Hello,

We sell radio-controlled cars and small aircraft, and need a micro servo with metal gears for steering and control surfaces. Plastic-geared ones strip when a wheel hits a kerb. We expect to take 100,000 a year.

It must drop into our existing mounts: a 23.5 x 12.5 mm opening in a plate, with two 2.0 mm screw holes at 28 mm centres. Its lead has to pass through the same opening. We have 36 mm of length on the plate, 19 mm of depth below its face and 18 mm above it. It sells in the 12 g class, so 14 g without the lead is the limit.

The receiver gives 6.0 to 8.4 V. At 8.4 V we need 0.265 N m at stall and 600°/s, with no more than 7.5 W drawn in a stall. At 6.0 V we need at least 0.2 N m. It should hold 0.09 N m for as long as asked. Travel is 90° each side of centre. If it is driven past that, it must not lose its position sensing.

Our horns have a 20-tooth spline, 4.85 mm across and 3.2 mm long, and an M2.5 screw. The linkage pulls 10 mm from the axis. Customers press horns on by thumb, so allow for a 40 N push. The lead should be at least 250 mm, with the usual three-way JR plug for 0.64 mm pins at 2.54 mm pitch.

It will see dust and vibration. We don't claim that it is waterproof.

The finished servo should cost us no more than 7 euros. Our factory does sintering, rubber and plastics moulding, die casting, die cutting, stamping, cold heading, small turned parts, milling, gear cutting down to module 0.3, heat treatment, grinding and board assembly, and buys standard parts from the usual hobby and bearing suppliers.

Regards,
Purchasing, model vehicles

# The design

**What the mount and the horn ask**

The opening leaves 23.2 x 12.2 mm for the case at its largest, with 0.15 mm a side. That width decides most of what follows.

At stall the horn pulls 0.265 / 0.010 = 26.5 N sideways. On an output wheel of 9.0 mm pitch diameter the teeth carry 0.265 / 0.0045 = 59 N, or 63 N with the 20° pressure angle. The third load case is the 40 N push along the shaft.

**Getting 226:1 into 12 mm of width**

A motor that fits turns at about 29,000 rpm, and the output needs 100 rpm. With walls of 1.0 mm the gear room is 10.0 mm wide, so a wheel can be little more than 9 mm across.

| Choice | Taken | Alternative | Why it loses |
|---|---|---|---|
| Stages | Four spur stages, 7:30 and three of 8:30 | Three stages | Each needs 6.1:1; a 49-tooth wheel at module 0.3 has a 14.7 mm pitch diameter |
| Module | 0.3 | 0.35 | A 30-tooth wheel has a 10.5 mm pitch diameter, wider than the room |
| Shaft lines | Gears stacked in turn on two lines, beside the motor | A line for each stage | Centres alone take 5.56 + 3 x 5.7 = 22.7 mm |
| Output's upper bearing | Ball bearing | Plain bore in the cover | 75 N x 0.2 x 2.5 mm = 38 N mm of friction, a seventh of stall |
| Case | Three mouldings | Milled aluminium middle | 2.6 times the density of ABS, and machine time on every piece |

The wheels are 9.38 mm over the tips. Their widths follow the torque: 0.7, 0.7, 1.2 and 3.0 mm.

**Motor against load**

The motor is a cored brushed type, chosen over a coreless one for price. It gives 2.3 mN m at 8.4 V. With 90% assumed for each stage, 2.3 x 226 x 0.9⁴ = 0.34 N m. The controller's program, which isn't written here, has to limit the duty to about 78% at stall to give 0.265 N m. At 6.0 V, 1.6 x 226 x 0.9⁴ = 0.24 N m. Free speed at full duty is 29,000 / 226 = 128 rpm, or 770°/s, so 600°/s leaves room for friction.

The can is 10 mm across with two flats 8 mm apart, one flat toward the gear pin. A fully round can would reach into the pin's own seat.

**Pinions with hardly any rim**

An unshifted 8-tooth pinion has a root diameter of 1.65 mm, which leaves 0.22 mm round its 1.22 mm bore. A shift of +0.45 module raises the rim to 0.35 mm, or 0.30 mm on the second pinion with its 1.32 mm bore, and the wheels take -0.45 to keep the centres. The second and third pinions are still heavily stressed, at an estimated 450 MPa, so they are 42CrMo4. The motor and first pinions carry little and are brass.

On the three gears between motor and output, the pinion's teeth are turned down to 2.7 mm at one end, and its wheel has a matching toothed hole. Torque passes by form, so the press can be as light as 0.012 mm and the thin rim keeps its running bore.

**An output shaft in two metals**

The output gear, journal and spline are one piece of brass. Below it the shaft must shrink to 1.3 mm to pass through the second gear. The bush there takes up to 42 N: 14 N from the horn and 28 N from the teeth. At the gear's face this bends the spindle by 42 x 3.75 = 158 N mm, or 730 MPa. Brass would bend, so a hardened steel spindle is pressed 3 mm into the gear. Its hardness and fatigue strength have still to be set against that stress.

The spindle's shoulder stands on a bronze bush in the deck. A 40 N push on the horn gives 40 / 0.41 mm² = 97 MPa there, and never reaches the potentiometer. A pull goes into the ball bearing.

**Saving the potentiometer**

Its hollow shaft grips a flat on the spindle and floats by 0.1 mm in its body, so it takes the turn and no side load. If the horn is pulled, the output lifts by up to 0.2 mm and the shaft has to slip along the flat. A hardened pin in the output gear meets two faces in the top cover at ±95°, inside the 210° track. At stall torque the pin presses with about 60 N. This is why the top cover is glass-filled nylon and the other two case pieces are cheaper ABS.

**Pieces and how they are made**

| Piece | Material | Process | What it asks of the shape |
|---|---|---|---|
| Top cover | PA6-GF30 | Injection moulding | 0.55° draft, gate in a dimple on the turret |
| Middle case, bottom cover | ABS | Injection moulding | Walls near 1.1 mm, parting at the seams |
| Output gear | Brass C360 | Turned, broached, hobbed | Spindle seat open right through for the broach |
| Output spindle | Steel C45 | Headed, hardened, ground | Two diameters and one flat |
| Spindle bush | Phosphor bronze | Turned | All diameters in one chucking |
| Second and third pinion | 42CrMo4 | Turned, hobbed | Plain bore, turned-down seat |
| Motor and first pinion | Brass C360 | Turned, hobbed | As above; the motor's has no seat |
| Three wheels | Aluminium 7075-T6 | Turned, broached, hobbed | Flat, with a through hole |
| Board | FR4 | Etched, placed, reflowed | Notches for the case's posts |
| Grommet | NBR | Moulded | Passage round a loose core |
| Pad, label | Foam, PET | Die cut | Flat, rounded corners |

The three wheels have about 140 mm³ between them: 0.4 g in aluminium against 1.2 g in brass.

Bought parts are the motor, the potentiometer, an MR85 bearing, a 1.2 x 12 needle roller as gear pin, a grooved stop pin, four 1.2 x 20 screws, and the lead with its plug.

**No loose wires inside, one lead outside**

The motor's tags and the potentiometer's legs go straight into plated holes in the board. The lead's three 1.2 mm wires are soldered to pads and leave through the grommet. While the servo passes through the plate, the lead folds down into a groove 1.05 mm deep. With the 0.15 mm gap that makes 1.2 mm, just the wire.

**Assembly and service**

1. Press the bush into the deck, glue in the motor with its pinion from below, and press in the gear pin.
2. Stack the three gears from above, with grease. A fixture needle holds the second one until the output's spindle pushes it out.
3. Lower the output gear, then the top cover with its bearing.
4. Push the potentiometer onto the spindle from below and glue it where it settles.
5. On the bench, thread the lead through the grommet, solder it to the board and stick on the pad. Slide the board down its posts and solder five pins from the open side.
6. Fit the grommet, bottom cover, screws and label.

The four screws give access to the gears. The motor and potentiometer are glued and soldered, so they aren't meant to be replaced.

**Check against the brief**

| Target | Verdict |
|---|---|
| Opening 23.5 x 12.5; holes 2.0 at 28 | Met: 23.2 x 12.2 at the largest; holes as asked |
| Lead through the same opening | To be tested: 1.2 mm of space for a 1.2 mm wire, with nothing to spare; if it catches, the groove must be deeper |
| 36 long, 19 below, 18 above | Met: 32.7, 17.2 and 16.1 mm |
| 14 g without lead | Not shown: about 13 g before the board's components, solder, glue and grease, which have to be added up |
| 0.265 N m at 8.4 V, 0.2 at 6.0 V | Met by calculation: 0.34 and 0.24 available; gear losses to be tested |
| 600°/s | Met by calculation: 770°/s before friction; to be tested under load |
| 7.5 W at stall | Met by calculation with the duty limited: 8.4 x 0.93 x 0.78² = 4.8 W; at full duty it would be 7.8 W, and a reversal at full speed briefly draws more |
| Hold 0.09 N m | Torque met: 0.24 N m even at 6.0 V; motor temperature to be tested |
| ±90°, sensing survives overtravel | Travel met; the pin's 60 N falls on a line 0.66 mm long in the plastic and will dent it, so the cover needs metal stop faces, and the stops are to be tested |
| Horn spline and screw | Met: 20 teeth, 4.85 mm across, 3.2 mm long; M2.5 thread 4 mm deep |
| 40 N push | Met: 97 MPa on the bronze, 10 MPa where the bush stands on the deck, which yield at about 300 and 40 MPa |
| Lead 250 mm, JR plug | Met: drawn at about 300 mm |
| Dust, vibration and kerb knocks | To be tested; the seams have no gasket. The output's brass teeth yield at about 310 / 240 = 1.3 times stall torque, so a kerb's shock must be worked out, and may call for a steel gear |
| 100,000 a year | Moulds, bar work and hobbing suit it; output rate to be tested |
| 7 euros | Not costed, which must be done before release; served by the cored motor, moulded case, bar-turned gears and standard bought parts |

Trade-offs, of which the first three stay open:

- **Tooth overlap:** the contact ratio is only 1.30, and 1.20 at the motor. With every tolerance at its limit it could fall below 1, so the axle seats are held closely. Their 0.11 mm of position must be tightened further, until the worst case stays above 1.
- **Free play:** I estimate 1.3° at the horn, to be tested.
- **Brass flanks:** the output wheel's roots see an estimated 240 MPa, and its flanks will bed in at stall. If that wear doesn't settle in a test, the gear needs a harder metal.
- **Spline tooling:** the outside broaches that cut it need a holder of their own.

design.py (build123d, millimetres) builds the pieces and their assembly, and ends with product, the parts list, where each made piece names the folder of its shop programs. Its other words: bodies: what moves as one, the first standing still; joins: how the copies of a body hold; joints: a tree, each at 0 in the pose drawn; couples: gears, screws, belts and cables; cables: drawn only; order: each copy with the way it comes from, and how far; show: about six seconds of the product at work; yearly: how many are made in a year; spec: the ratings, loads, sizes and flows of such a product; drives: what moves each axis; tolerances: datums, sizes and fits that matter, by piece. Part 1 of 2:

FILE: design.py
"""12 g digital micro servo with metal gears: a brushed motor turns a splined output through four spur stages."""

from math import acos, cos, pi, radians, sin, tan
from typing import NamedTuple

from build123d import *


# Case, outside, for the micro servo opening of 23.5 x 12.5 with two screws at 28 centres.
# Length and width hold at the upper seam; at the lower one, where the case is largest, it passes with 0.15 a side.
BODY_L, BODY_W, CORNER_R = 23.0, 12.0, 0.45
LOWER_SEAM, UPPER_SEAM, BODY_TOP, TURRET_TOP = 6.5, 17.2, 24.4, 28.7
WALL, DRAFT, EDGE_R, SEAM_BREAK = 1.1, 0.55, 0.2, 0.1
SEAM_GROWTH = round((UPPER_SEAM - LOWER_SEAM) * tan(radians(DRAFT)), 2)  # a side, down to the lower seam
TAB_SPAN, TAB_T, TAB_HOLE_D, TAB_HOLE_PITCH, TAB_SLOT, TAB_ROOT_R = 32.7, 2.6, 2.0, 28.0, 1.1, 0.25
TURRET_D, LOBE_D, VALLEY_R, SHAFT_HOLE_D = 11.8, 6.2, 0.4, 5.2
GATE_X, GATE_D, DIMPLE_D, DIMPLE_DEPTH = -1.2, 0.7, 1.2, 0.12
LABEL_X, LABEL_L, LABEL_W, LABEL_R, LABEL_T = 7.2, 5.6, 8.8, 1.1, 0.1
RECESS_L, RECESS_W, RECESS_R, RECESS_DEPTH = 6.3, 9.5, 0.3, 0.15

# The three shaft lines.
OUTPUT_X = -5.5
TRAIN_CENTRES, MOTOR_CENTRES = 5.7, 5.56
PIN_X = OUTPUT_X + TRAIN_CENTRES
MOTOR_X = PIN_X + MOTOR_CENTRES
TRAVEL, STOP_ANGLE = 90, 95  # each side of centre

# Case, inside
SCREW_X, SCREW_Y, SCREW_D, SCREW_L, SCREW_PITCH = 10.0, 4.45, 1.2, 20.0, 0.35
SCREW_HEAD_D, SCREW_HEAD_H, SCREW_SEAT = 1.8, 0.6, 0.8
SCREW_CLEAR_D, SCREW_PILOT_D, SCREW_PILOT_DEPTH, COUNTERBORE_D = 1.3, 0.95, 5.8, 2.0
TOP_BOSS_R, BOSS_R = 1.45, 1.65
TOP_WALL, TURRET_BORE, TURRET_LIP, RELIEF_D, RELIEF_H = 1.0, 9.84, 1.0, 6.6, 0.08
BEARING_SEAT_D, SEAT_MOUTH_D, CRUSH_D, CRUSH_R, CRUSH_RIBS = 8.06, 8.16, 7.91, 0.4, 6
DECK_UNDER = UPPER_SEAM - WALL
LIP_T, LIP_H, LIP_R, LIP_PLAY, LIP_GAP = 1.1, 1.0, 0.3, 0.03, 6.6
RIB_W, RIB_DEPTH, RIB_DRAFT, SHOULDER_POST_X, PILOT_POST_X, PILOT_TIP_Z = 1.3, 1.6, 1, -7.4, -4.2, 1.5
END_RIB_W, END_RIB_PITCH = 0.9, 2.0
PARTITION_T, PIN_BOSS_D, PIN_DEPTH, PIN_GRIP, PIN_HEADROOM, MOTOR_SEAT_PLAY = 1.1, 3.1, 2.6, 0.02, 0.3, 0.02
BUSH_BOSS_D, SPINDLE_HOLE_D, POT_SEAT = 5.0, 1.5, DECK_UNDER - WALL
LEDGE_W, LEDGE_XS, LEDGE_GAP, MOTOR_RELIEF = 1.3, (-6.7, 2.5), 0.2, 0.2
LEAD_IN, LEAD_IN_L, ROOM_CORNER_R, ROOM_FLOOR_R = 0.2, 0.3, 0.5, 0.3
GROOVE_W, GROOVE_DEPTH, GROOVE_R = 5.8, 1.05, 0.3
GROOVE_X = -BODY_L / 2 - SEAM_GROWTH + GROOVE_DEPTH

# Bought units
MOTOR_D, MOTOR_FLATS, MOTOR_L, MOTOR_CAP_L, MOTOR_EDGE_R, MOTOR_PLAY = 10.0, 8.0, 12.0, 1.6, 0.3, 0.05
MOTOR_BOSS_D, MOTOR_BOSS_H, MOTOR_SHAFT_D, MOTOR_SHAFT_L = 4.0, 0.6, 1.0, 2.7
MOTOR_FRONT_T, MOTOR_REAR_D, MOTOR_REAR_H, MOTOR_TAG_Y, MOTOR_TAG_L = 0.5, 3.2, 0.5, 3.2, 2.0
ARMATURE_D, ARMATURE_L, ARMATURE_TOP, COMMUTATOR_D, AIR_GAP, POLES = 6.2, 6.5, -1.2, 2.0, 0.15, 3
POT_L, POT_W, POT_H, POT_CORNER, POT_PLAY, POT_HUB_D, POT_FLOAT, POT_GRIP = 8.0, 7.4, 3.0, 1.6, 0.1, 2.2, 0.1, 0.02
POT_TAG_X, POT_TAG_PITCH, POT_TAG_W, POT_TAG_L, WIPER_D, WIPER_T, WIPER_TOP = 3.3, 2.0, 0.5, 9.9, 5.8, 1.2, -0.9
TAG_W, TAG_T, MOTOR_BUSH_PLAY = 1.0, 0.25, 0.02
BEARING_BORE, BEARING_D, BEARING_W, INNER_RING_D, CAGE_BORE = 5.0, 8.0, 2.0, 5.9, 6.0  # MR85
PIN_D, PIN_L = 1.2, 12.0
STOP_PIN_D, STOP_PIN_SWELL_D, STOP_PIN_L, STOP_PIN_REACH = 1.2, 1.28, 4.0, 4.75


class Gear(NamedTuple):
    teeth: int
    shift: float
    tip_d: float


# Gear train, 7:30 and three times 8:30, or 226:1
# Contact ratio 1.30 (motor 1.20) as drawn.
MODULE = 0.3
MOTOR_PINION, PINION, WHEEL = Gear(7, 0.45, 2.9), Gear(8, 0.45, 3.22), Gear(30, -0.45, 9.38)
FAST_W, THIRD_W, OUTPUT_W, MOTOR_PINION_L = 0.7, 1.2, 3.0, 1.6
PRESSURE_ANGLE, BACKLASH, SEAT_D, SEAT_CORE_D, GEAR_CHAMFER, BORE_CHAMFER = 20, 0.015, 2.7, 2.15, 0.15, 0.08
WHEEL_GAP, THRUST_H, END_PLAY, END_FLOAT, GRIP, RUNNING_PLAY = 0.3, 0.2, 0.1, 0.2, 0.012, 0.02
GEAR_BORE, MOTOR_PINION_BORE = PIN_D + RUNNING_PLAY, 0.985
FIRST_Z = UPPER_SEAM + THRUST_H
SECOND_Z = FIRST_Z + FAST_W + WHEEL_GAP
THIRD_Z = SECOND_Z + FAST_W + WHEEL_GAP
OUTPUT_Z = THIRD_Z + THIRD_W + WHEEL_GAP
LOBE_CEILING = OUTPUT_Z + OUTPUT_W + WHEEL_GAP
BEARING_Z = TURRET_TOP - TURRET_LIP - BEARING_W
HUB_TOP = BEARING_Z - END_FLOAT
STOP_PIN_Z = OUTPUT_Z + OUTPUT_W + END_PLAY + STOP_PIN_D / 2
MOTOR_PINION_Z = UPPER_SEAM
FIRST_PINION_L = THIRD_Z - FIRST_Z
SECOND_PINION_L = OUTPUT_Z - SECOND_Z - END_PLAY
THIRD_PINION_L = LOBE_CEILING - THIRD_Z - END_FLOAT

# Output: 20-tooth micro servo spline for a horn with an M2.5 screw.
SPLINE_TEETH, SPLINE_D, SPLINE_ROOT_D, SPLINE_LAND = 20, 4.85, 4.3, 0.1
SPLINE_TIP, SPLINE_L, SPLINE_CHAMFER, NECK_D, COLLAR_TOP, COLLAR_CHAMFER = 33.3, 3.2, 0.4, 4.1, 29.35, 0.25
HORN_THREAD, HORN_PITCH, HORN_THREAD_L, HORN_DRILL_L = 2.5, 0.45, 4.0, 5.3
JOURNAL_D, SHOULDER_D, HUB_D, HUB_RELIEF, STOP_HOLE_L = 4.99, 5.8, 6.8, 0.1, 2.85

# The output's spindle and its bush
SPINDLE_D, SPINDLE_IN, SPINDLE_GRIP = 1.3, 3.0, 0.02
TAIL_D, TAIL_L, FLAT_L, FLAT_DEPTH, TAIL_CHAMFER = 1.0, 6.0, 3.0, 0.25, 0.15
SECOND_BORE, SECOND_LEAD_IN = SPINDLE_D + RUNNING_PLAY, (SPINDLE_D - TAIL_D) / 2 + RUNNING_PLAY
BUSH_D, BUSH_L, BUSH_GRIP, BUSH_KNURL, BUSH_NOSE_D, BUSH_BREAK = 3.0, 1.3, 0.04, 0.1, 1.7, 0.03
BUSH_Z = UPPER_SEAM - BUSH_L

# Board, pad and grommet
BOARD_X0, BOARD_L, BOARD_W, BOARD_R, BOARD_T, BOARD_Z = -8.2, 15.8, 9.5, 0.8, 0.8, 2.6
BOARD_TOP = BOARD_Z + BOARD_T
BOARD_NOTCH_W, BOARD_NOTCH_DEPTH, BOARD_NOTCH_R, MOTOR_HOLE_D, POT_HOLE_D = 1.4, 1.1, 0.5, 1.3, 0.8
MOTOR_PINS = [(MOTOR_X, k * MOTOR_TAG_Y) for k in (1, -1)]
POT_PINS = [(OUTPUT_X + POT_TAG_X, k * POT_TAG_PITCH) for k in (-1, 0, 1)]
PAD_X, PAD_L, PAD_W, PAD_R, PAD_T = 2.7, 2.6, 8.0, 0.5, 1.0
LEAD_Z, WIRE_D, LEAD_PAD_X, LEAD_PAD_PITCH = 5.1, 1.2, -5.4, 1.8
GROMMET_W, GROMMET_NECK, GROMMET_RIM, GROMMET_SQUEEZE, NOTCH_DRAFT = 4.8, 1.16, 0.45, 0.2, 4
FLANGE_W, FLANGE_T, FLANGE_R, HOOD_T = 5.6, 0.8, 0.5, 0.9
GROMMET_X = GROOVE_X + WALL / 2

# JR plug: three sockets at 2.54 pitch for 0.64 square pins.
PLUG_L, PLUG_W, PLUG_T, PLUG_PITCH, PLUG_PIN = 14.0, 7.8, 2.55, 2.54, 0.64
PLUG_CELL, PLUG_NOSE, PLUG_WINDOW, PLUG_FINGER, PLUG_SLIT, PLUG_HEEL = 1.8, 3.4, 2.1, 2.3, 1.0, 5.0
PLUG_PLACE = Location((-23.9, -2.5, 14.3), (-6, -25, -144))

LEAD_WAY = [
    (-17.0, -0.1, 6.1, 0.2, -0.96, 0.2), (-20.9, -1.4, 6.5, 0.24, -0.79, 0.56), (-25.1, -1.9, 7.1, -0.03, -0.62, 0.78),
    (-30.5, 2.3, 6.8, 0.11, 0.1, 0.99), (-31.1, 6.3, 6.3, 0.48, -0.01, 0.88), (-29.7, 9.2, 6.0, 0.47, -0.28, 0.84),
    (-26.0, 12.3, 6.1, 0.12, -0.4, 0.91), (-14.5, 13.0, 10.5, -0.25, 0.27, 0.93), (-3.8, 11.1, 12.9, 0.04, 0.76, 0.65),
    (5.7, 9.3, 13.6, 0.16, 0.95, 0.28), (14.2, 8.0, 13.0, 0.19, 0.98, 0.01), (19.6, 6.8, 12.4, 0.13, 0.98, 0.12),
    (24.6, 7.1, 9.2, -0.02, 0.99, 0.13), (25.0, 7.8, 5.2, -0.04, 0.98, 0.17), (22.9, 8.2, 2.6, 0.0, 0.99, 0.13),
    (20.1, 8.3, 1.9, 0.0, 1.0, 0.05), (16.4, 8.2, 3.1, -0.05, 1.0, -0.03), (12.2, 8.0, 7.2, -0.04, 0.99, -0.16),
    (1.3, 11.4, 11.4, 0.17, 0.95, -0.25), (-11.3, 12.6, 8.6, -0.08, 0.9, -0.43), (-22.3, 7.7, 7.3, -0.52, 0.62, -0.59),
    (-24.9, 2.4, 5.7, -0.49, 0.66, -0.57), (-29.8, -1.9, 2.1, 0.02, 0.92, -0.4), (-33.9, -1.3, 1.4, 0.39, 0.72, -0.57),
    (-36.4, 1.7, 2.0, 0.24, 0.42, -0.88), (-36.3, 5.8, 3.7, -0.26, 0.59, -0.77), (-33.1, 8.9, 6.9, -0.59, 0.79, 0.17),
    (-29.0, 9.9, 10.2, -0.46, 0.74, 0.49), (-22.5, 11.1, 12.8, -0.29, 0.8, 0.52), (-11.5, 11.9, 15.4, -0.01, 0.94, 0.35),
    (-1.4, 10.5, 15.8, 0.15, 0.97, 0.19), (7.0, 9.0, 15.3, 0.18, 0.98, 0.09), (14.0, 7.8, 14.7, 0.17, 0.98, 0.04),
    (19.5, 6.8, 13.8, 0.12, 0.99, 0.11), (25.4, 7.1, 10.3, -0.03, 0.99, 0.16), (26.7, 8.3, 5.6, 0.11, 0.98, 0.14),
    (24.4, 8.7, 1.9, 0.05, 1.0, 0.02), (19.8, 8.6, 0.7, -0.02, 1.0, 0.02), (15.1, 8.4, 2.3, -0.04, 1.0, -0.05),
    (10.5, 8.5, 6.2, -0.07, 0.99, -0.13), (3.3, 8.5, 9.2, -0.06, 0.98, -0.17), (-4.6, 8.5, 11.3, -0.14, 0.94, -0.3),
    (-12.8, 7.7, 14.0, -0.44, 0.78, -0.45), (-19.8, 1.9, 15.9, -0.33, 0.46, -0.82),
]

SCREW_SPOTS = [(i * SCREW_X, j * SCREW_Y) for i in (-1, 1) for j in (-1, 1)]
BUSH_SEAT_D, PIN_SEAT_D, MOTOR_SEAT_D = BUSH_D - BUSH_GRIP, PIN_D - PIN_GRIP, MOTOR_BOSS_D + MOTOR_SEAT_PLAY
UP = (Align.CENTER, Align.CENTER, Align.MIN)
DOWN = (Align.CENTER, Align.CENTER, Align.MAX)


def lean(height):
    """What the draft takes off a face over this height."""
    return height * tan(radians(DRAFT))


def level(z):
    return Plane.XY.offset(z)


def polar(r, angle):
    return r * cos(angle), r * sin(angle)


def standing(outline, z, height, taper=DRAFT, end_r=0.0):
    """A drafted prism that narrows upward from height z, its far end rounded."""
    with BuildPart() as prism:
        with BuildSketch(level(z)):
            add(outline)
        extrude(amount=height)
        if taper:
            draft(prism.faces().filter_by(Plane.XY, reverse=True), level(z), taper)
        if end_r:
            fillet(prism.edges().group_by(Axis.Z)[-1], end_r)
    return prism.part


def hanging(outline, z, depth, taper=DRAFT, end_r=0.0):
    """The same, narrowing downward."""
    with BuildPart() as prism:
        add(standing(outline, 0, depth, taper, end_r))
        mirror(about=level(z / 2), mode=Mode.REPLACE)
    return prism.part


def drilled(d, depth):
    """What a 118 degree drill takes out, along +z."""
    with BuildPart() as hole:
        with BuildSketch(Plane.XZ):
            Polygon((0, 0), (d / 2, 0), (d / 2, depth), (0, depth + d / 2 / tan(radians(59))), align=None)
        revolve(axis=Axis.Z)
    return hole.part


def oblong(length, width):
    with BuildSketch() as outline:
        Rectangle(length, width)
    return outline.sketch


def case_outline(grow=0.0, length=BODY_L):
    with BuildSketch() as outline:
        RectangleRounded(length + 2 * grow, BODY_W + 2 * grow, CORNER_R + grow)
    return outline.sketch


def room_outline(boss_r, grow=0.0, start_x=-BODY_L, end_x=BODY_L):
    """The inside of a case piece, round the screw bosses, from start_x to end_x."""
    with BuildSketch() as room:
        Rectangle(BODY_L - 2 * WALL + 2 * grow, BODY_W - 2 * WALL + 2 * grow)
        with Locations(*SCREW_SPOTS):
            Circle(boss_r, mode=Mode.SUBTRACT)
        with Locations((start_x, 0)):
            Rectangle(BODY_L, BODY_W, align=(Align.MAX, Align.CENTER), mode=Mode.SUBTRACT)
        with Locations((end_x, 0)):
            Rectangle(BODY_L, BODY_W, align=(Align.MIN, Align.CENTER), mode=Mode.SUBTRACT)
        fillet(room.vertices(), ROOM_CORNER_R)
    return room.sketch


def turret_outline(grow=0.0):
    with BuildSketch() as outline:
        with Locations((OUTPUT_X, 0)):
            Circle(TURRET_D / 2 + grow)
        with Locations((PIN_X, 0)):
            Circle(LOBE_D / 2 + grow)
        fillet([v for v in outline.vertices() if abs(v.Y) > 1], VALLEY_R)
    return outline.sketch


def motor_outline(grow=0.0):
    with BuildSketch() as outline:
        Circle(MOTOR_D / 2 + grow)
        Rectangle(MOTOR_FLATS + 2 * grow, 2 * MOTOR_D, mode=Mode.INTERSECT)
    return outline.sketch


def grooved_outline():
    """The bottom cover's rim, set in at the lead's end."""
    with BuildSketch() as outline:
        add(case_outline(SEAM_GROWTH))
        with Locations((GROOVE_X, 0)):
            Rectangle(BODY_L, GROOVE_W, align=(Align.MAX, Align.CENTER), mode=Mode.SUBTRACT)
        fillet([v for v in outline.vertices() if abs(v.Y) < GROOVE_W / 2 + GROOVE_R], GROOVE_R)
    return outline.sketch


def flat_outline(grip=0.0):
    """The spindle's tail where it turns the potentiometer; grip makes it smaller all over."""
    with BuildSketch() as outline:
        Circle((TAIL_D - grip) / 2)
        with Locations((TAIL_D / 2 - FLAT_DEPTH - grip / 2, 0)):
            Rectangle(TAIL_D, 2 * TAIL_D, align=(Align.MIN, Align.CENTER), mode=Mode.SUBTRACT)
    return outline.sketch


def notch_outline(squeeze=0.0):
    """The lead's notch across the case, centred on the lead; squeeze adds to it above and below."""
    half = LOWER_SEAM - LEAD_Z + squeeze
    flare = half * tan(radians(NOTCH_DRAFT))
    w = GROMMET_W / 2
    with BuildSketch() as outline:
        Polygon((-w + flare, -half), (w - flare, -half), (w + flare, half), (-w - flare, half), align=None)
    return outline.sketch


def gear_outline(gear, tip_d=None):
    """Involute teeth, the first one on +x; tip_d cuts them short."""
    pressure, pitch_r = radians(PRESSURE_ANGLE), MODULE * gear.teeth / 2
    base_r, tip_r = pitch_r * cos(pressure), (tip_d or gear.tip_d) / 2
    root_r = pitch_r + MODULE * (gear.shift - 1.25)
    thickness = MODULE * (pi / 2 + 2 * gear.shift * tan(pressure)) - BACKLASH

    def half_angle(r):
        roll = acos(min(base_r / r, 1))
        return thickness / (2 * pitch_r) + tan(pressure) - pressure - tan(roll) + roll

    foot_r, step = max(base_r, root_r), 2 * pi / gear.teeth
    radii = (foot_r, (foot_r + tip_r) / 2, tip_r)
    with BuildSketch() as outline:
        with BuildLine():
            for k in range(gear.teeth):
                rising = [polar(r, k * step - half_angle(r)) for r in radii]
                falling = [polar(r, k * step + half_angle(r)) for r in radii[::-1]]
                root = [polar(root_r, k * step + a) for a in (half_angle(root_r), step / 2, step - half_angle(root_r))]
                ThreePointArc(*rising)
                ThreePointArc(rising[-1], polar(tip_r, k * step), falling[0])
                ThreePointArc(*falling)
                ThreePointArc(*root)
                if foot_r > root_r:
                    Line(falling[-1], root[0])
                    Line(root[-1], polar(foot_r, (k + 1) * step - half_angle(foot_r)))
        make_face()
    return outline.sketch


def seat_outline():
    """A wheel's hole. It grips the turned-down teeth lightly and clears the fillets at their roots, so the pinion's thin rim keeps its running bore."""
    with BuildSketch() as outline:
        add(gear_outline(PINION, SEAT_D - GRIP))
        Circle(SEAT_CORE_D / 2)
    return outline.sketch


def spline_corners():
    """The serration: straight flanks between narrow lands at tip and root."""
    step, tip, root = 2 * pi / SPLINE_TEETH, SPLINE_LAND / SPLINE_D, SPLINE_LAND / SPLINE_ROOT_D
    tooth = ((SPLINE_D, -tip), (SPLINE_D, tip), (SPLINE_ROOT_D, step / 2 - root), (SPLINE_ROOT_D, step / 2 + root))
    return [polar(d / 2, (k + 0.5) * step + a) for k in range(SPLINE_TEETH) for d, a in tooth]


def make_top_cover():
    gear_roof = BODY_TOP - WALL - RECESS_DEPTH
    with BuildPart() as cover:
        # Body, tabs and turret
        add(standing(case_outline(), UPPER_SEAM, BODY_TOP - UPPER_SEAM, end_r=EDGE_R))
        add(standing(case_outline(length=TAB_SPAN), UPPER_SEAM, TAB_T, end_r=EDGE_R))
        add(standing(turret_outline(), BODY_TOP - 2 * EDGE_R, TURRET_TOP - BODY_TOP + 2 * EDGE_R, end_r=EDGE_R))
        # Blends at the roots of the tabs
        root_x, root_z = BODY_L / 2 - lean(TAB_T), UPPER_SEAM + TAB_T
        with BuildSketch(Plane.XZ):
            with Locations((0, root_z + TAB_ROOT_R)):
                Rectangle(2 * (root_x + TAB_ROOT_R), 2 * TAB_ROOT_R, align=(Align.CENTER, Align.MAX))
                with GridLocations(2 * (root_x + TAB_ROOT_R), 0, 2, 1):
                    Circle(TAB_ROOT_R, mode=Mode.SUBTRACT)
        extrude(amount=BODY_W / 2 - CORNER_R, both=True)
        # Slotted holes for the two mounting screws
        with BuildSketch(level(UPPER_SEAM)):
            with GridLocations(TAB_HOLE_PITCH, 0, 2, 1):
                Circle(TAB_HOLE_D / 2)
            with GridLocations(TAB_SPAN, 0, 2, 1):
                Rectangle(TAB_SPAN - TAB_HOLE_PITCH, TAB_SLOT)
        extrude(amount=TAB_T, mode=Mode.SUBTRACT)
        # Label recess and gate dimple
        with BuildSketch(level(BODY_TOP)):
            with Locations((LABEL_X, 0)):
                RectangleRounded(RECESS_L, RECESS_W, RECESS_R)
        extrude(amount=-RECESS_DEPTH, mode=Mode.SUBTRACT)
        with Locations((GATE_X, 0, TURRET_TOP)):
            Cone(DIMPLE_D / 2 - 0.05, DIMPLE_D / 2, DIMPLE_DEPTH, align=DOWN, mode=Mode.SUBTRACT)
            Cylinder(GATE_D / 2, DIMPLE_DEPTH, align=DOWN)
        # Gear room, and its rise into turret and lobe
        add(standing(room_outline(TOP_BOSS_R, WALL - TOP_WALL), UPPER_SEAM, gear_roof - UPPER_SEAM, end_r=ROOM_FLOOR_R), mode=Mode.SUBTRACT)
        with BuildSketch(level(gear_roof - ROOM_FLOOR_R)):
            with Locations((OUTPUT_X, 0)):
                Circle(TURRET_BORE / 2)
        extrude(amount=LOBE_CEILING - gear_roof + ROOM_FLOOR_R, taper=DRAFT, mode=Mode.SUBTRACT)
        with BuildSketch(level(gear_roof)):
            with Locations((PIN_X, 0)):
                Circle(LOBE_D / 2 - WALL)
        extrude(amount=LOBE_CEILING - gear_roof, taper=DRAFT, mode=Mode.SUBTRACT)
        # The stop pin's track: its two end faces are the stops
        with BuildSketch(level(LOBE_CEILING)):
            with Locations((OUTPUT_X, 0)):
                Circle(TURRET_BORE / 2 - lean(LOBE_CEILING - gear_roof + ROOM_FLOOR_R))
            stop = radians(180 - STOP_ANGLE)
            apex = OUTPUT_X + STOP_PIN_D / 2 / sin(stop)
            x, y = polar(TURRET_D, stop)
            Polygon((apex, 0), (apex + x, -y), (TURRET_D, 0), (apex + x, y), align=None, mode=Mode.SUBTRACT)
        extrude(amount=BEARING_Z - LOBE_CEILING, taper=DRAFT, mode=Mode.SUBTRACT)
        # Bearing seat with crush ribs
        with BuildSketch(level(BEARING_Z)):
            with Locations((OUTPUT_X, 0)):
                Circle(BEARING_SEAT_D / 2)
                with PolarLocations(CRUSH_D / 2 + CRUSH_R, CRUSH_RIBS):
                    Circle(CRUSH_R, mode=Mode.SUBTRACT)
        extrude(amount=BEARING_W, mode=Mode.SUBTRACT)
        with Locations((OUTPUT_X, 0, BEARING_Z)):
            Cone(SEAT_MOUTH_D / 2 + lean(BEARING_Z - LOBE_CEILING), SEAT_MOUTH_D / 2, BEARING_Z - LOBE_CEILING, align=DOWN, mode=Mode.SUBTRACT)
            Cone(SEAT_MOUTH_D / 2, SEAT_MOUTH_D / 2 - LEAD_IN, 2 * LEAD_IN, align=UP, mode=Mode.SUBTRACT)
        # Shaft hole
        with Locations((OUTPUT_X, 0, LOBE_CEILING)):
            Cylinder(RELIEF_D / 2, BEARING_Z + BEARING_W + RELIEF_H - LOBE_CEILING, align=UP, mode=Mode.SUBTRACT)
            Cylinder(SHAFT_HOLE_D / 2, TURRET_TOP - LOBE_CEILING, align=UP, mode=Mode.SUBTRACT)
        # Seat of the gear pin and pilot holes of the case screws
        with Locations((PIN_X, 0, LOBE_CEILING)):
            Cylinder(PIN_D / 2, UPPER_SEAM - PIN_DEPTH + PIN_L + PIN_HEADROOM - LOBE_CEILING, align=UP, mode=Mode.SUBTRACT)
            Cone(PIN_D / 2 + LEAD_IN, PIN_D / 2, LEAD_IN_L, align=UP, mode=Mode.SUBTRACT)
        with Locations(level(UPPER_SEAM)), Locations(*SCREW_SPOTS):
            Cone(SCREW_PILOT_D / 2 + lean(SCREW_PILOT_DEPTH), SCREW_PILOT_D / 2, SCREW_PILOT_DEPTH, align=UP, mode=Mode.SUBTRACT)
            Cone(SCREW_CLEAR_D / 2, SCREW_PILOT_D / 2, LEAD_IN_L, align=UP, mode=Mode.SUBTRACT)
    return cover.part


def make_middle_case():
    height, depth = UPPER_SEAM - LOWER_SEAM, DECK_UNDER - LOWER_SEAM
    partition_x = MOTOR_X - MOTOR_FLATS / 2 - MOTOR_PLAY - PARTITION_T - 2 * lean(depth)
    rib_y = POT_W / 2 + POT_PLAY + lean(depth)
    with BuildPart() as case:
        add(standing(case_outline(SEAM_GROWTH), LOWER_SEAM, height))
        chamfer(case.edges().group_by(Axis.Z)[0], SEAM_BREAK)
        chamfer(case.edges().group_by(Axis.Z)[-1], SEAM_BREAK / 2)
        # Potentiometer bay
        add(standing(room_outline(BOSS_R, SEAM_GROWTH, end_x=partition_x + lean(depth)), LOWER_SEAM, depth, end_r=ROOM_FLOOR_R), mode=Mode.SUBTRACT)
        # Ribs that take the potentiometer's flats
        for x, width in ((SHOULDER_POST_X - RIB_W / 2, 2 * RIB_W), (PILOT_POST_X, RIB_W)):
            with Locations((x, 0)), GridLocations(0, 2 * (rib_y - lean(depth)) + RIB_DEPTH, 1, 2):
                add(hanging(oblong(width + 2 * lean(depth), RIB_DEPTH), DECK_UNDER, depth))
        # Two ribs on the end wall, which press the grommet into its notch
        with Locations((OUTPUT_X - POT_L / 2 - POT_PLAY - RIB_DEPTH / 2, 0)), GridLocations(0, END_RIB_PITCH, 1, 2):
            add(hanging(oblong(RIB_DEPTH, END_RIB_W + 2 * lean(depth)), DECK_UNDER, depth))
        # Motor pocket
        with Locations((MOTOR_X, 0)):
            add(standing(motor_outline(MOTOR_PLAY + lean(depth)), LOWER_SEAM, depth, end_r=ROOM_FLOOR_R), mode=Mode.SUBTRACT)
        # Posts with chamfered ends that centre the bottom cover: the board seats on one pair, and the other guides it by its notches
        post_t = BODY_W / 2 - WALL + SEAM_GROWTH - LIP_PLAY - rib_y
        for x, end_z in ((SHOULDER_POST_X, BOARD_TOP), (PILOT_POST_X, PILOT_TIP_Z)):
            with Locations((x, 0)), GridLocations(0, 2 * rib_y + post_t, 1, 2):
                add(hanging(oblong(RIB_W, post_t), LOWER_SEAM, LOWER_SEAM - end_z, DRAFT))
            chamfer(case.edges().group_by(Axis.Z)[0], LEAD_IN_L)
        # Lip that centres the top cover, a push fit with a rounded edge, open where the first wheel turns
        add(standing(room_outline(TOP_BOSS_R + LIP_PLAY, WALL - TOP_WALL - LIP_PLAY), UPPER_SEAM, LIP_H, end_r=LIP_R))
        with BuildSketch(level(UPPER_SEAM)):
            add(room_outline(TOP_BOSS_R + LIP_PLAY + LIP_T, WALL - TOP_WALL - LIP_PLAY - LIP_T))
            with Locations((PIN_X, 0)):
                Rectangle(LIP_GAP, BODY_W)
        extrude(amount=LIP_H, mode=Mode.SUBTRACT)
        # Gear pin's boss, thrust face and press seat
        with Locations((PIN_X, 0, DECK_UNDER)):
            Cylinder(PIN_BOSS_D / 2, PIN_DEPTH, align=DOWN)
            Cylinder(SEAT_D / 2, FIRST_Z - DECK_UNDER, align=UP)
        with Locations((PIN_X, 0, FIRST_Z)):
            Cylinder(PIN_SEAT_D / 2, FIRST_Z - UPPER_SEAM + PIN_DEPTH, align=DOWN, mode=Mode.SUBTRACT)
            Cone(PIN_SEAT_D / 2, (PIN_D + LEAD_IN) / 2, LEAD_IN_L, align=DOWN, mode=Mode.SUBTRACT)
        # Boss with the seat of the spindle's bush; the potentiometer lies under it
        with Locations((OUTPUT_X, 0, DECK_UNDER)):
            Cylinder(BUSH_BOSS_D / 2, DECK_UNDER - POT_SEAT, align=DOWN)
        with Locations((OUTPUT_X, 0, UPPER_SEAM)):
            Cylinder(BUSH_SEAT_D / 2, BUSH_L, align=DOWN, mode=Mode.SUBTRACT)
            Cylinder(SPINDLE_HOLE_D / 2, UPPER_SEAM - POT_SEAT, align=DOWN, mode=Mode.SUBTRACT)
        # Seat of the motor's boss
        with Locations((MOTOR_X, 0, DECK_UNDER)):
            Cylinder(MOTOR_SEAT_D / 2, WALL, align=UP, mode=Mode.SUBTRACT)
            Cone(MOTOR_SEAT_D / 2 + LEAD_IN, MOTOR_SEAT_D / 2, LEAD_IN, align=UP, mode=Mode.SUBTRACT)
        # Screw holes, drafted from both ends
        waist, mouth = SCREW_CLEAR_D / 2, SCREW_CLEAR_D / 2 + lean(height / 2)
        with Locations(level(LOWER_SEAM + height / 2)), Locations(*SCREW_SPOTS):
            Cone(waist, mouth, height / 2, align=UP, mode=Mode.SUBTRACT)
            Cone(mouth, waist, height / 2, align=DOWN, mode=Mode.SUBTRACT)
    return case.part


def make_bottom_cover():
    inner_y = BODY_W / 2 - WALL
    with BuildPart() as cover:
        # The lead folds down into the groove while the servo passes through its opening
        add(hanging(grooved_outline(), LOWER_SEAM, LOWER_SEAM, end_r=EDGE_R))
        chamfer(cover.edges().group_by(Axis.Z)[-1], SEAM_BREAK)
        add(hanging(room_outline(BOSS_R, SEAM_GROWTH, start_x=GROOVE_X + WALL), LOWER_SEAM, LOWER_SEAM - WALL, end_r=ROOM_FLOOR_R), mode=Mode.SUBTRACT)
        # Lead-in along the rim for the middle case's posts
        with BuildSketch(Plane.YZ.offset(SHOULDER_POST_X - RIB_W / 2 - LEAD_IN)):
            with Locations((0, LOWER_SEAM)):
                Trapezoid(2 * (inner_y + SEAM_GROWTH + LEAD_IN_L), 2 * LEAD_IN_L, 45, rotation=180, align=(Align.CENTER, Align.MIN))
        extrude(amount=PILOT_POST_X - SHOULDER_POST_X + RIB_W + 2 * LEAD_IN, mode=Mode.SUBTRACT)
        # Room all round the motor's end
        with Locations((MOTOR_X, 0)):
            add(hanging(motor_outline(MOTOR_RELIEF), LOWER_SEAM, LOWER_SEAM - BOARD_TOP), mode=Mode.SUBTRACT)
        # Ledges just under the board's edges, which catch it in a fall
        with BuildSketch(level(WALL)):
            with Locations(*[(x, j * inner_y) for x in LEDGE_XS for j in (-1, 1)]):
                Rectangle(WALL, LEDGE_W)
        extrude(amount=BOARD_Z - LEDGE_GAP - WALL, taper=RIB_DRAFT)
        # Notch for the grommet
        with BuildSketch(Plane.YZ.offset(GROMMET_X)):
            with Locations((0, LEAD_Z)):
                add(notch_outline())
        extrude(amount=WALL, both=True, mode=Mode.SUBTRACT)
        # Gate dimple under the floor
        Cone(DIMPLE_D / 2, DIMPLE_D / 2 - 0.05, DIMPLE_DEPTH, align=UP, mode=Mode.SUBTRACT)
        Cylinder(GATE_D / 2, DIMPLE_DEPTH, align=UP)
        # Counterbored holes for the case screws
        with Locations(*SCREW_SPOTS):
            Cylinder(SCREW_CLEAR_D / 2, LOWER_SEAM, align=UP, mode=Mode.SUBTRACT)
            Cylinder(COUNTERBORE_D / 2, SCREW_SEAT, align=UP, mode=Mode.SUBTRACT)
    return cover.part


def make_output_gear():
    tip, collar, hub = SPLINE_TIP - OUTPUT_Z, COLLAR_TOP - OUTPUT_Z, HUB_TOP - OUTPUT_Z
    spline_r, journal_r = SPLINE_D / 2, JOURNAL_D / 2
    with BuildPart() as gear:
        with BuildSketch(level(tip)):
            Polygon(*spline_corners(), align=None)
        extrude(amount=-SPLINE_L)
        with BuildSketch(Plane.XZ):
            Polygon((spline_r - SPLINE_CHAMFER, tip), (spline_r + SPLINE_CHAMFER, tip - 2 * SPLINE_CHAMFER), (spline_r + SPLINE_CHAMFER, tip), align=None)
        revolve(axis=Axis.Z, mode=Mode.SUBTRACT)
        # Hub, whose shoulder meets the inner ring only, journal with its collar, and neck
        with BuildSketch(Plane.XZ):
            Polygon((0, OUTPUT_W), (HUB_D / 2, OUTPUT_W), (HUB_D / 2, hub - HUB_RELIEF), (SHOULDER_D / 2, hub), (journal_r, hub),
                    (journal_r, collar - COLLAR_CHAMFER), (journal_r - COLLAR_CHAMFER, collar), (NECK_D / 2, collar),
                    (NECK_D / 2, tip - SPLINE_L), (0, tip - SPLINE_L), align=None)
        revolve(axis=Axis.Z)
        with BuildSketch():
            add(gear_outline(WHEEL))
        extrude(amount=OUTPUT_W)
        # M2.5 thread for the horn screw
        with Locations((0, 0, tip)):
            Cylinder(HORN_THREAD / 2, HORN_THREAD_L, align=DOWN, mode=Mode.SUBTRACT)
            Cone(HORN_THREAD / 2, HORN_THREAD / 2 + BORE_CHAMFER, BORE_CHAMFER, align=DOWN, mode=Mode.SUBTRACT)
        add(Location((0, 0, tip), (180, 0, 0)) * drilled(HORN_THREAD - HORN_PITCH, HORN_DRILL_L), mode=Mode.SUBTRACT)
        # Press seat of the spindle, right through for the broach
        Cylinder((SPINDLE_D - SPINDLE_GRIP) / 2, tip, align=UP, mode=Mode.SUBTRACT)
        Cone(SPINDLE_D / 2 + BORE_CHAMFER, SPINDLE_D / 2 - BORE_CHAMFER, 2 * BORE_CHAMFER, align=UP, mode=Mode.SUBTRACT)
        # Cross hole for the stop pin
        add(Location((-HUB_D / 2, 0, STOP_PIN_Z - OUTPUT_Z), (0, 90, 0)) * drilled(STOP_PIN_D, STOP_HOLE_L), mode=Mode.SUBTRACT)
    return gear.part


def make_output_spindle():
    """The output's lower journal, the second gear's axle and the potentiometer's drive; origin on the shoulder that stands on the bush."""
    with BuildPart() as spindle:
        Cylinder(SPINDLE_D / 2, OUTPUT_Z + SPINDLE_IN - SECOND_Z, align=UP)
        chamfer(spindle.edges().group_by(Axis.Z)[-1], LEAD_IN_L, LEAD_IN / 2)
        Cylinder(TAIL_D / 2, TAIL_L, align=DOWN)
        chamfer(spindle.edges().group_by(Axis.Z)[0], TAIL_CHAMFER)
        with Locations((TAIL_D / 2 - FLAT_DEPTH, 0, -TAIL_L)):
            Box(TAIL_D, TAIL_D, FLAT_L, align=(Align.MIN, Align.CENTER, Align.MIN), mode=Mode.SUBTRACT)
    return spindle.part


def make_spindle_bush():
    """Its nose rises past the first wheel, and carries the spindle's shoulder and the second gear."""
    # The seat has a straight knurl that bites into the deck
    bore_r, outer_r, nose_r, top = (TAIL_D + RUNNING_PLAY) / 2, BUSH_D / 2, BUSH_NOSE_D / 2, SECOND_Z - BUSH_Z
    with BuildPart() as bush:
        with BuildSketch(Plane.XZ):
            Polygon((bore_r, 0), (outer_r - GEAR_CHAMFER, 0), (outer_r, GEAR_CHAMFER), (outer_r, BUSH_L), (nose_r, BUSH_L), (nose_r, top),
                    (bore_r + BUSH_BREAK, top), (bore_r, top - BUSH_BREAK), align=None)
        revolve(axis=Axis.Z)
    return bush.part


def wheel(width):
    """A wheel whose hole takes the turned-down teeth of its pinion."""
    with BuildPart() as part:
        extrude(gear_outline(WHEEL), amount=width)
        extrude(seat_outline(), amount=width, mode=Mode.SUBTRACT)
    return part.part


def pinion(length, seat_l, bore=GEAR_BORE):
    """A pinion with its teeth turned down at the lower end, as a seat and shoulder for its wheel."""
    bore_r, seat_r, tip_r = bore / 2, SEAT_D / 2, PINION.tip_d / 2
    with BuildPart() as part:
        extrude(gear_outline(PINION), amount=length)
        with BuildSketch(Plane.XZ):
            Polygon((seat_r - GEAR_CHAMFER, 0), (tip_r + 1, 0), (tip_r + 1, seat_l), (seat_r, seat_l), (seat_r, GEAR_CHAMFER), align=None)
        revolve(axis=Axis.Z, mode=Mode.SUBTRACT)
        Cylinder(bore_r, length, align=UP, mode=Mode.SUBTRACT)
        Cone(bore_r + BORE_CHAMFER, bore_r, BORE_CHAMFER, align=UP, mode=Mode.SUBTRACT)
    return part.part


def make_fast_wheel():
    """The wheel of the first and of the second stage."""
    return wheel(FAST_W)


def make_third_wheel():
    return wheel(THIRD_W)


def make_first_pinion():
    return pinion(FIRST_PINION_L, FAST_W)


def make_second_pinion():
    with BuildPart() as part:
        add(pinion(SECOND_PINION_L, FAST_W, SECOND_BORE))
        # Lead-in for the spindle's square shoulder, which comes from above
        with Locations((0, 0, SECOND_PINION_L)):
            Cone(SECOND_BORE / 2, SECOND_BORE / 2 + SECOND_LEAD_IN, SECOND_LEAD_IN, align=DOWN, mode=Mode.SUBTRACT)
    return part.part


def make_third_pinion():
    return pinion(THIRD_PINION_L, THIRD_W)


def make_motor_pinion():
    bore_r = MOTOR_PINION_BORE / 2
    with BuildPart() as part:
        with BuildSketch():
            add(gear_outline(MOTOR_PINION))
            Circle(bore_r, mode=Mode.SUBTRACT)
        extrude(amount=MOTOR_PINION_L)
        Cone(bore_r + BORE_CHAMFER, bore_r, BORE_CHAMFER, align=UP, mode=Mode.SUBTRACT)
    return part.part


def make_grommet():
    """Its neck is higher than the notch, so the closed case squeezes it onto the lead. Its hood lies sunk in the groove, and is open below."""
    height = 2 * (LOWER_SEAM - LEAD_Z + GROMMET_RIM)
    with BuildPart() as grommet:
        with BuildSketch(Plane.YZ):
            add(notch_outline(GROMMET_SQUEEZE))
        extrude(amount=GROMMET_NECK / 2, both=True)
        with BuildSketch(Plane.YZ.offset(GROMMET_NECK / 2)):
            RectangleRounded(FLANGE_W, height, FLANGE_R)
        extrude(amount=FLANGE_T)
        with BuildSketch(Plane.YZ.offset(-GROMMET_NECK / 2)):
            RectangleRounded(FLANGE_W, 2 * (LOWER_SEAM - LEAD_Z), FLANGE_R)
            Rectangle(3 * WIRE_D, height, align=(Align.CENTER, Align.MAX), mode=Mode.SUBTRACT)
        extrude(amount=-HOOD_T)
        with BuildSketch(Plane.YZ):
            SlotOverall(3 * WIRE_D, WIRE_D)
        extrude(amount=GROMMET_NECK + HOOD_T, both=True, mode=Mode.SUBTRACT)
    return grommet.part


def make_control_board():
    """With notches for the pilot posts, and plated holes for the motor's tags and the potentiometer's legs."""
    with BuildPart() as board:
        with BuildSketch():
            with Locations((BOARD_X0 + BOARD_L / 2, 0)):
                RectangleRounded(BOARD_L, BOARD_W, BOARD_R)
            with Locations((PILOT_POST_X, 0)), GridLocations(0, BOARD_W, 1, 2):
                RectangleRounded(BOARD_NOTCH_W, 2 * BOARD_NOTCH_DEPTH, BOARD_NOTCH_R, mode=Mode.SUBTRACT)
            for pins, d in ((MOTOR_PINS, MOTOR_HOLE_D), (POT_PINS, POT_HOLE_D)):
                with Locations(*pins):
                    Circle(d / 2, mode=Mode.SUBTRACT)
        extrude(amount=BOARD_T)
    return board.part


def make_insulating_pad():
    with BuildPart() as pad:
        with BuildSketch():
            RectangleRounded(PAD_L, PAD_W, PAD_R)
        extrude(amount=PAD_T)
    return pad.part


def make_label():
    with BuildPart() as label:
        with BuildSketch():
            RectangleRounded(LABEL_L, LABEL_W, LABEL_R)
        extrude(amount=LABEL_T)
    return label.part


def make_motor_can():
    """With its magnets and brush cap; origin on the front face."""
    with BuildPart() as can:
        extrude(motor_outline(), amount=-MOTOR_L)
        fillet(can.edges().filter_by(Plane.XY), MOTOR_EDGE_R)
        Cylinder(MOTOR_BOSS_D / 2, MOTOR_BOSS_H, align=UP)
        with Locations((0, 0, -MOTOR_L)):
            Cylinder(MOTOR_REAR_D / 2, MOTOR_REAR_H, align=DOWN)
            with GridLocations(0, 2 * MOTOR_TAG_Y, 1, 2):
                Box(TAG_W, TAG_T, MOTOR_TAG_L, align=DOWN)
        with Locations((0, 0, -MOTOR_FRONT_T)):
            Cylinder(ARMATURE_D / 2 + AIR_GAP, MOTOR_L - MOTOR_FRONT_T - MOTOR_CAP_L, align=DOWN, mode=Mode.SUBTRACT)
        with Locations((0, 0, -MOTOR_L)):
            Cylinder((MOTOR_SHAFT_D + MOTOR_BUSH_PLAY) / 2, MOTOR_L + MOTOR_BOSS_H, align=UP, mode=Mode.SUBTRACT)
    return can.part


def make_motor_rotor():
    with BuildPart() as rotor:
        with Locations((0, 0, MOTOR_SHAFT_L)):
            Cylinder(MOTOR_SHAFT_D / 2, MOTOR_SHAFT_L + MOTOR_L - 2 * END_PLAY, align=DOWN)
        with Locations((0, 0, -MOTOR_FRONT_T - END_PLAY / 2)):
            Cylinder(COMMUTATOR_D / 2, MOTOR_L - MOTOR_FRONT_T - END_PLAY - MOTOR_CAP_L, align=DOWN)
        with BuildSketch(level(ARMATURE_TOP)):
            Circle(ARMATURE_D / 2)
            with PolarLocations(ARMATURE_D / 2, POLES):
                Rectangle(2.0, 0.8, mode=Mode.SUBTRACT)
        extrude(amount=-ARMATURE_L)
    return rotor.part


def make_potentiometer_body():
    """Origin on the face that seats under the deck's boss; its three legs reach through the board."""
    with BuildPart() as body:
        with BuildSketch() as outline:
            Rectangle(POT_L, POT_W)
            chamfer(outline.vertices(), POT_CORNER)
        extrude(amount=-POT_H)
        with Locations((POT_TAG_X, 0, -POT_H)), GridLocations(0, POT_TAG_PITCH, 1, 3):
            Box(TAG_T, POT_TAG_W, POT_TAG_L, align=DOWN)
        with Locations((0, 0, WIPER_TOP + POT_FLOAT)):
            Cylinder(WIPER_D / 2 + AIR_GAP, WIPER_T + 2 * POT_FLOAT, align=DOWN, mode=Mode.SUBTRACT)
        Cylinder(POT_HUB_D / 2 + POT_FLOAT, POT_H, align=DOWN, mode=Mode.SUBTRACT)
    return body.part


def make_potentiometer_shaft():
    """A hollow plastic shaft with the wiper. It floats in its body and grips the spindle's flat, so it takes only the turn, and loses none."""
    with BuildPart() as shaft:
        with Locations((0, 0, WIPER_TOP)):
            Cylinder(WIPER_D / 2, WIPER_T, align=DOWN)
        with Locations((0, 0, -END_FLOAT)):
            Cylinder(POT_HUB_D / 2, POT_H - 2 * END_FLOAT, align=DOWN)
            Cone(TAIL_D / 2 - FLAT_DEPTH, TAIL_D / 2 + LEAD_IN, LEAD_IN_L + LEAD_IN, align=DOWN, mode=Mode.SUBTRACT)
        extrude(flat_outline(POT_GRIP), amount=-POT_H, mode=Mode.SUBTRACT)
    return shaft.part


def ring(bore, outside):
    with BuildPart() as part:
        Cylinder(outside / 2, BEARING_W, align=UP)
        Cylinder(bore / 2, BEARING_W, align=UP, mode=Mode.SUBTRACT)
        chamfer(part.edges().filter_by(GeomType.CIRCLE), BORE_CHAMFER)
    return part.part


def make_bearing_inner_ring():
    return ring(BEARING_BORE, INNER_RING_D)


def make_bearing_outer_ring():
    """With the balls and their cage."""
    return ring(CAGE_BORE, BEARING_D)


def make_gear_pin():
    with BuildPart() as pin:
        Cylinder(PIN_D / 2, PIN_L, align=UP)
        chamfer(pin.edges().filter_by(GeomType.CIRCLE), PIN_D / 10)
    return pin.part


def make_stop_pin():
    """Three grooves throw up ridges that grip a drilled hole of the pin's size."""
    with BuildPart() as pin:
        with BuildSketch():
            Circle(STOP_PIN_D / 2)
            with PolarLocations(STOP_PIN_SWELL_D / 2 - 0.2, 3):
                Circle(0.2)
            with PolarLocations(STOP_PIN_SWELL_D / 2, 3):
                Rectangle(0.16, 0.16, rotation=45, mode=Mode.SUBTRACT)
        extrude(amount=STOP_PIN_L)
    return pin.part


def make_case_screw():
    """Small-head cross-recess screw for plastics; origin under the head."""
    with BuildPart() as screw:
        Cylinder(SCREW_HEAD_D / 2, SCREW_HEAD_H, align=UP)
        fillet(screw.edges().group_by(Axis.Z)[-1], 0.2)
        Cylinder(SCREW_D / 2, SCREW_L, align=DOWN)
        chamfer(screw.edges().group_by(Axis.Z)[0], 0.25)
        with BuildSketch(level(SCREW_HEAD_H)):
            Rectangle(1.2, 0.3)
            Rectangle(0.3, 1.2)
        extrude(amount=-0.45, mode=Mode.SUBTRACT)
    return screw.part


def make_plug_housing():
    """Along +x from the end where the wires enter; the latch fingers face +z."""
    window_x = PLUG_L - PLUG_NOSE - PLUG_WINDOW
    with BuildPart() as plug:
        with BuildSketch(Plane.YZ) as section:
            Rectangle(PLUG_W, PLUG_T)
            chamfer(section.vertices().group_by(Axis.Y)[0], 0.3)
        extrude(amount=PLUG_L)
        with Locations((PLUG_HEEL / 2, 0, -PLUG_T / 2)):
            Box(PLUG_HEEL, PLUG_W, 0.35)
        with BuildSketch(Plane.YZ):
            with GridLocations(PLUG_PITCH, 0, 3, 1):
                Rectangle(PLUG_CELL, PLUG_CELL)
        extrude(amount=PLUG_L - 0.7, mode=Mode.SUBTRACT)
        with BuildSketch(Plane.YZ.offset(PLUG_L)):
            with GridLocations(PLUG_PITCH, 0, 3, 1):
                Rectangle(PLUG_PIN + 0.3, PLUG_PIN + 0.3)
        extrude(amount=-0.7, mode=Mode.SUBTRACT)
        # The window, and the slits that free the three fingers
        with BuildSketch(level(PLUG_T / 2)):
            with Locations((window_x + PLUG_WINDOW / 2, 0)):
                Rectangle(PLUG_WINDOW, 2 * PLUG_PITCH + PLUG_CELL)
            with Locations((window_x - PLUG_FINGER / 2, 0)):
                with GridLocations(0, PLUG_PITCH, 1, 2):
                    Rectangle(PLUG_FINGER, PLUG_SLIT)
                with GridLocations(0, 2 * PLUG_PITCH + PLUG_CELL - 0.15, 1, 2):
                    Rectangle(PLUG_FINGER, 0.15)
        extrude(amount=-0.8, mode=Mode.SUBTRACT)
        with Locations((window_x - 0.3, 0, PLUG_CELL / 2)), GridLocations(0, PLUG_PITCH, 1, 3):
            Box(0.6, 1.2, 0.4, align=DOWN)
    return plug.part


def make_plug_contact():
    """Crimp socket: an open barrel for the wire, and a box for the pin ahead of the latch."""
    box_x, side = PLUG_L - PLUG_NOSE - PLUG_WINDOW, PLUG_CELL - 0.06
    with BuildPart() as contact:
        with BuildSketch(Plane.YZ.offset(0.6)):
            Rectangle(side, side)
            Rectangle(side - 0.4, side - 0.4, mode=Mode.SUBTRACT)
        extrude(amount=PLUG_L - 1.35)
        with Locations((2.2, 0, 0)):
            Box(box_x - 2.2 + 0.05, side, side, align=(Align.MIN, Align.CENTER, Align.MIN), mode=Mode.SUBTRACT)
        with Locations((box_x + 2.5, 0, 0)), GridLocations(0, PLUG_PIN + 0.4, 1, 2):
            Box(2.0, 0.4, 0.9)
    return contact.part


def wire(points, d, finish):
    """A cable through these points, heading at each as the circle through its neighbours does."""
    points = [Vector(p) for p in points]
    steps = [(b - a) / (b - a).length ** 2 for a, b in zip(points, points[1:])]
    headings = [steps[0], *(a + b for a, b in zip(steps, steps[1:])), steps[-1]]
    return {"d": d, "finish": finish, "through": [["case", list(p), list(h.normalized())] for p, h in zip(points, headings)]}


def lead_wire(side, finish):
    """From its pad, through the grommet and round the coil into its contact; side is 1 for brown, -1 for orange."""
    y = -side * WIRE_D
    inside = [(LEAD_PAD_X, -side * LEAD_PAD_PITCH, BOARD_TOP + 0.4), (GROMMET_X + 1.3, y, LEAD_Z - 0.1), (GROMMET_X, y, LEAD_Z), (GROMMET_X - 1.4, y, LEAD_Z), (GROMMET_X - 2.8, y, LEAD_Z)]
    coil = [Vector(row[:3]) + Vector(row[3:]) * side * WIRE_D for row in LEAD_WAY]
    plug = [(PLUG_PLACE * Pos(x, -side * PLUG_PITCH, 0)).position for x in (-0.8, 0.6, 3.5)]
    return wire(inside + coil + plug, WIRE_D, finish)


def meshed(pinion_gear, wheel_gear, wheel_turn):
    """The turn of a pinion whose gap takes the wheel's tooth; both are counted from the line of centres."""
    return (180 - wheel_turn * wheel_gear.teeth) / pinion_gear.teeth

THIRD_TURN = meshed(PINION, WHEEL, 0)
SECOND_TURN = meshed(PINION, WHEEL, THIRD_TURN)
FIRST_TURN = meshed(PINION, WHEEL, SECOND_TURN)
MOTOR_TURN = meshed(MOTOR_PINION, WHEEL, FIRST_TURN) + 180
THIRD_PLACE = Location((PIN_X, 0, THIRD_Z), (0, 0, THIRD_TURN))
SECOND_PLACE = Location((OUTPUT_X, 0, SECOND_Z), (0, 0, SECOND_TURN))
FIRST_PLACE = Location((PIN_X, 0, FIRST_Z), (0, 0, FIRST_TURN))

if __name__ == "__main__":
    case_screw, fast_wheel, plug_contact = make_case_screw(), make_fast_wheel(), make_plug_contact()
    assembly = Compound(children=[
        Location() * make_middle_case(),  # Middle case-1
        Location() * make_top_cover(),  # Top cover-1
        Location() * make_bottom_cover(),  # Bottom cover-1
        *[Location((x, y, SCREW_SEAT), (180, 0, 0)) * case_screw for x, y in SCREW_SPOTS],  # Case screw
        Location((LABEL_X, 0, BODY_TOP - RECESS_DEPTH)) * make_label(),  # Label-1
        Location((OUTPUT_X, 0, OUTPUT_Z)) * make_output_gear(),  # Output gear-1
        Location((OUTPUT_X, 0, SECOND_Z)) * make_output_spindle(),  # Output spindle-1
        Location((OUTPUT_X, 0, BUSH_Z)) * make_spindle_bush(),  # Spindle bush-1
        Location((OUTPUT_X - STOP_PIN_REACH, 0, STOP_PIN_Z), (0, 90, 0)) * make_stop_pin(),  # Stop pin-1
        Location((OUTPUT_X, 0, BEARING_Z)) * make_bearing_inner_ring(),  # Bearing inner ring-1
        Location((OUTPUT_X, 0, BEARING_Z)) * make_bearing_outer_ring(),  # Bearing outer ring-1
        Location((PIN_X, 0, UPPER_SEAM - PIN_DEPTH)) * make_gear_pin(),  # Gear pin-1
        THIRD_PLACE * make_third_pinion(),  # Third pinion-1
        THIRD_PLACE * make_third_wheel(),  # Third wheel-1
        SECOND_PLACE * make_second_pinion(),  # Second pinion-1
        SECOND_PLACE * fast_wheel,  # Fast wheel-2
        FIRST_PLACE * make_first_pinion(),  # First pinion-1
        FIRST_PLACE * fast_wheel,  # Fast wheel-1
        Location((MOTOR_X, 0, MOTOR_PINION_Z), (0, 0, MOTOR_TURN)) * make_motor_pinion(),  # Motor pinion-1
        Location((MOTOR_X, 0, DECK_UNDER)) * make_motor_can(),  # Motor can-1
        Location((MOTOR_X, 0, DECK_UNDER)) * make_motor_rotor(),  # Motor rotor-1
        Location((OUTPUT_X, 0, POT_SEAT)) * make_potentiometer_body(),  # Potentiometer body-1
        Location((OUTPUT_X, 0, POT_SEAT)) * make_potentiometer_shaft(),  # Potentiometer shaft-1
        Location((0, 0, BOARD_Z)) * make_control_board(),  # Control board-1
        Location((PAD_X, 0, BOARD_TOP)) * make_insulating_pad(),  # Insulating pad-1
        Location((GROMMET_X, 0, LEAD_Z)) * make_grommet(),  # Grommet-1
        PLUG_PLACE * make_plug_housing(),  # Plug housing-1
        *[PLUG_PLACE * Pos(0, k * PLUG_PITCH, 0) * plug_contact for k in (-1, 0, 1)],  # Plug contact
    ])

MOTOR = "brushed DC motor M10, 10 x 8 x 12 mm, 8.4 V 0.93 A, 29000 rpm, 2.3 mNm at stall"
POTENTIOMETER = "hollow-shaft servo potentiometer 5 kOhm, 210 degrees, 8 mm, for a 1 mm D-shaft, long legs"
BEARING = "ball bearing MR85, 5 x 8 x 2"
PLUG = "JR servo plug, 3 crimp sockets at 2.54 mm, 3 A"
STALL_TORQUE, SEAT_POSITION = 0.265, 0.11
DECK_SEAT_BAND, COVER_SEAT_BAND = [-0.035, 0.035], [-0.04, 0.06]
CASE_FINISH = "#262425 plastic"
ABOVE, BELOW, Z = [0, 0, 1], [0, 0, -1], [0, 0, 1]
STAGES = [("First", "Fast wheel-1", FAST_W), ("Second", "Fast wheel-2", FAST_W), ("Third", "Third wheel-1", THIRD_W)]
CONTACTS = [f"Plug contact-{k}" for k in (1, 2, 3)]

product = {
    "name": "Digital micro servo with metal gears, 12 g",
    "yearly": 100000,
    "pieces": {
        # Glass-filled, since it takes the stop pin, the bearing and the screws' threads.
        "Top cover": {"folder": "top_cover", "material": "PA6-GF30", "finish": CASE_FINISH},
        "Middle case": {"folder": "middle_case", "material": "ABS", "finish": CASE_FINISH},
        "Bottom cover": {"folder": "bottom_cover", "material": "ABS", "finish": CASE_FINISH},
        # Hard-drawn bar.
        "Output gear": {"folder": "output_gear", "material": "brass C360", "finish": "brass"},
        "Output spindle": {"folder": "output_spindle", "material": "steel C45", "finish": "steel"},
        "Spindle bush": {"folder": "spindle_bush", "material": "phosphor bronze", "finish": "bronze"},
        # The two loaded pinions have thin rims: steel as sold, about 30 HRC, in grease on their hardened axles.
        "Third pinion": {"folder": "third_pinion", "material": "alloy steel 42CrMo4", "finish": "steel"},
        "Third wheel": {"folder": "third_wheel", "material": "aluminium 7075-T6", "finish": "aluminium"},
        "Second pinion": {"folder": "second_pinion", "material": "alloy steel 42CrMo4", "finish": "steel"},
        "First pinion": {"folder": "first_pinion", "material": "brass C360", "finish": "brass"},
        "Fast wheel": {"folder": "fast_wheel", "material": "aluminium 7075-T6", "finish": "aluminium"},
        "Motor pinion": {"folder": "motor_pinion", "material": "brass C360", "finish": "brass"},
        "Control board": {"folder": "control_board", "material": "FR4", "finish": "green plastic"},
        "Insulating pad": {"folder": "insulating_pad", "material": "foam", "finish": "dark grey foam"},
        "Grommet": {"folder": "grommet", "material": "rubber NBR", "finish": "black rubber"},
        "Label": {"folder": "label", "material": "PET", "finish": "#1f9a55 plastic"},
        "Case screw": {"bought": "thread-forming pan head screw 1.2 x 20, cross recess PH000, nickel plated", "material": "steel", "finish": "nickel", "grams": 0.17,
                       "threads": [{"male": True, "d": SCREW_D, "pitch": -SCREW_PITCH, "from": [0, 0, 5 - SCREW_L], "to": [0, 0, -SCREW_L]}]},
        "Gear pin": {"bought": "needle roller 1.2 x 12, hardened and ground", "material": "bearing steel 100Cr6", "finish": "steel", "grams": 0.1},
        "Stop pin": {"bought": "grooved pin DIN 1473 1.2 x 4, hardened", "material": "steel", "finish": "steel", "grams": 0.035},
        "Bearing inner ring": {"bought": BEARING, "material": "bearing steel 100Cr6", "finish": "steel", "grams": 0.1},
        "Bearing outer ring": {"bought": BEARING, "material": "bearing steel 100Cr6", "finish": "steel", "grams": 0.16},
        "Motor can": {"bought": MOTOR, "material": "steel", "finish": "zinc steel", "grams": 2.3},
        "Motor rotor": {"bought": MOTOR, "material": "steel", "finish": "copper", "grams": 1.0},
        "Potentiometer body": {"bought": POTENTIOMETER, "material": "PBT-GF30", "finish": "#7cb85a plastic", "grams": 0.35},
        "Potentiometer shaft": {"bought": POTENTIOMETER, "material": "acetal (POM)", "finish": "black plastic", "grams": 0.06},
        "Plug housing": {"bought": PLUG, "material": "PA6", "finish": "#2e2d30 plastic", "grams": 0.17},
        "Plug contact": {"bought": PLUG, "material": "phosphor bronze", "finish": "nickel", "grams": 0.06},
    },
    # The inner ring is a sliding fit that the journal turns by friction
    "bodies": {
        "case": ["Middle case-1"],
        "output": ["Output gear-1", "Output spindle-1", "Stop pin-1", "Bearing inner ring-1", "Potentiometer shaft-1"],
        "third gear": ["Third pinion-1", "Third wheel-1"],
        "second gear": ["Second pinion-1", "Fast wheel-2"],
        "first gear": ["First pinion-1", "Fast wheel-1"],
        "rotor": ["Motor rotor-1", "Motor pinion-1"],
    },
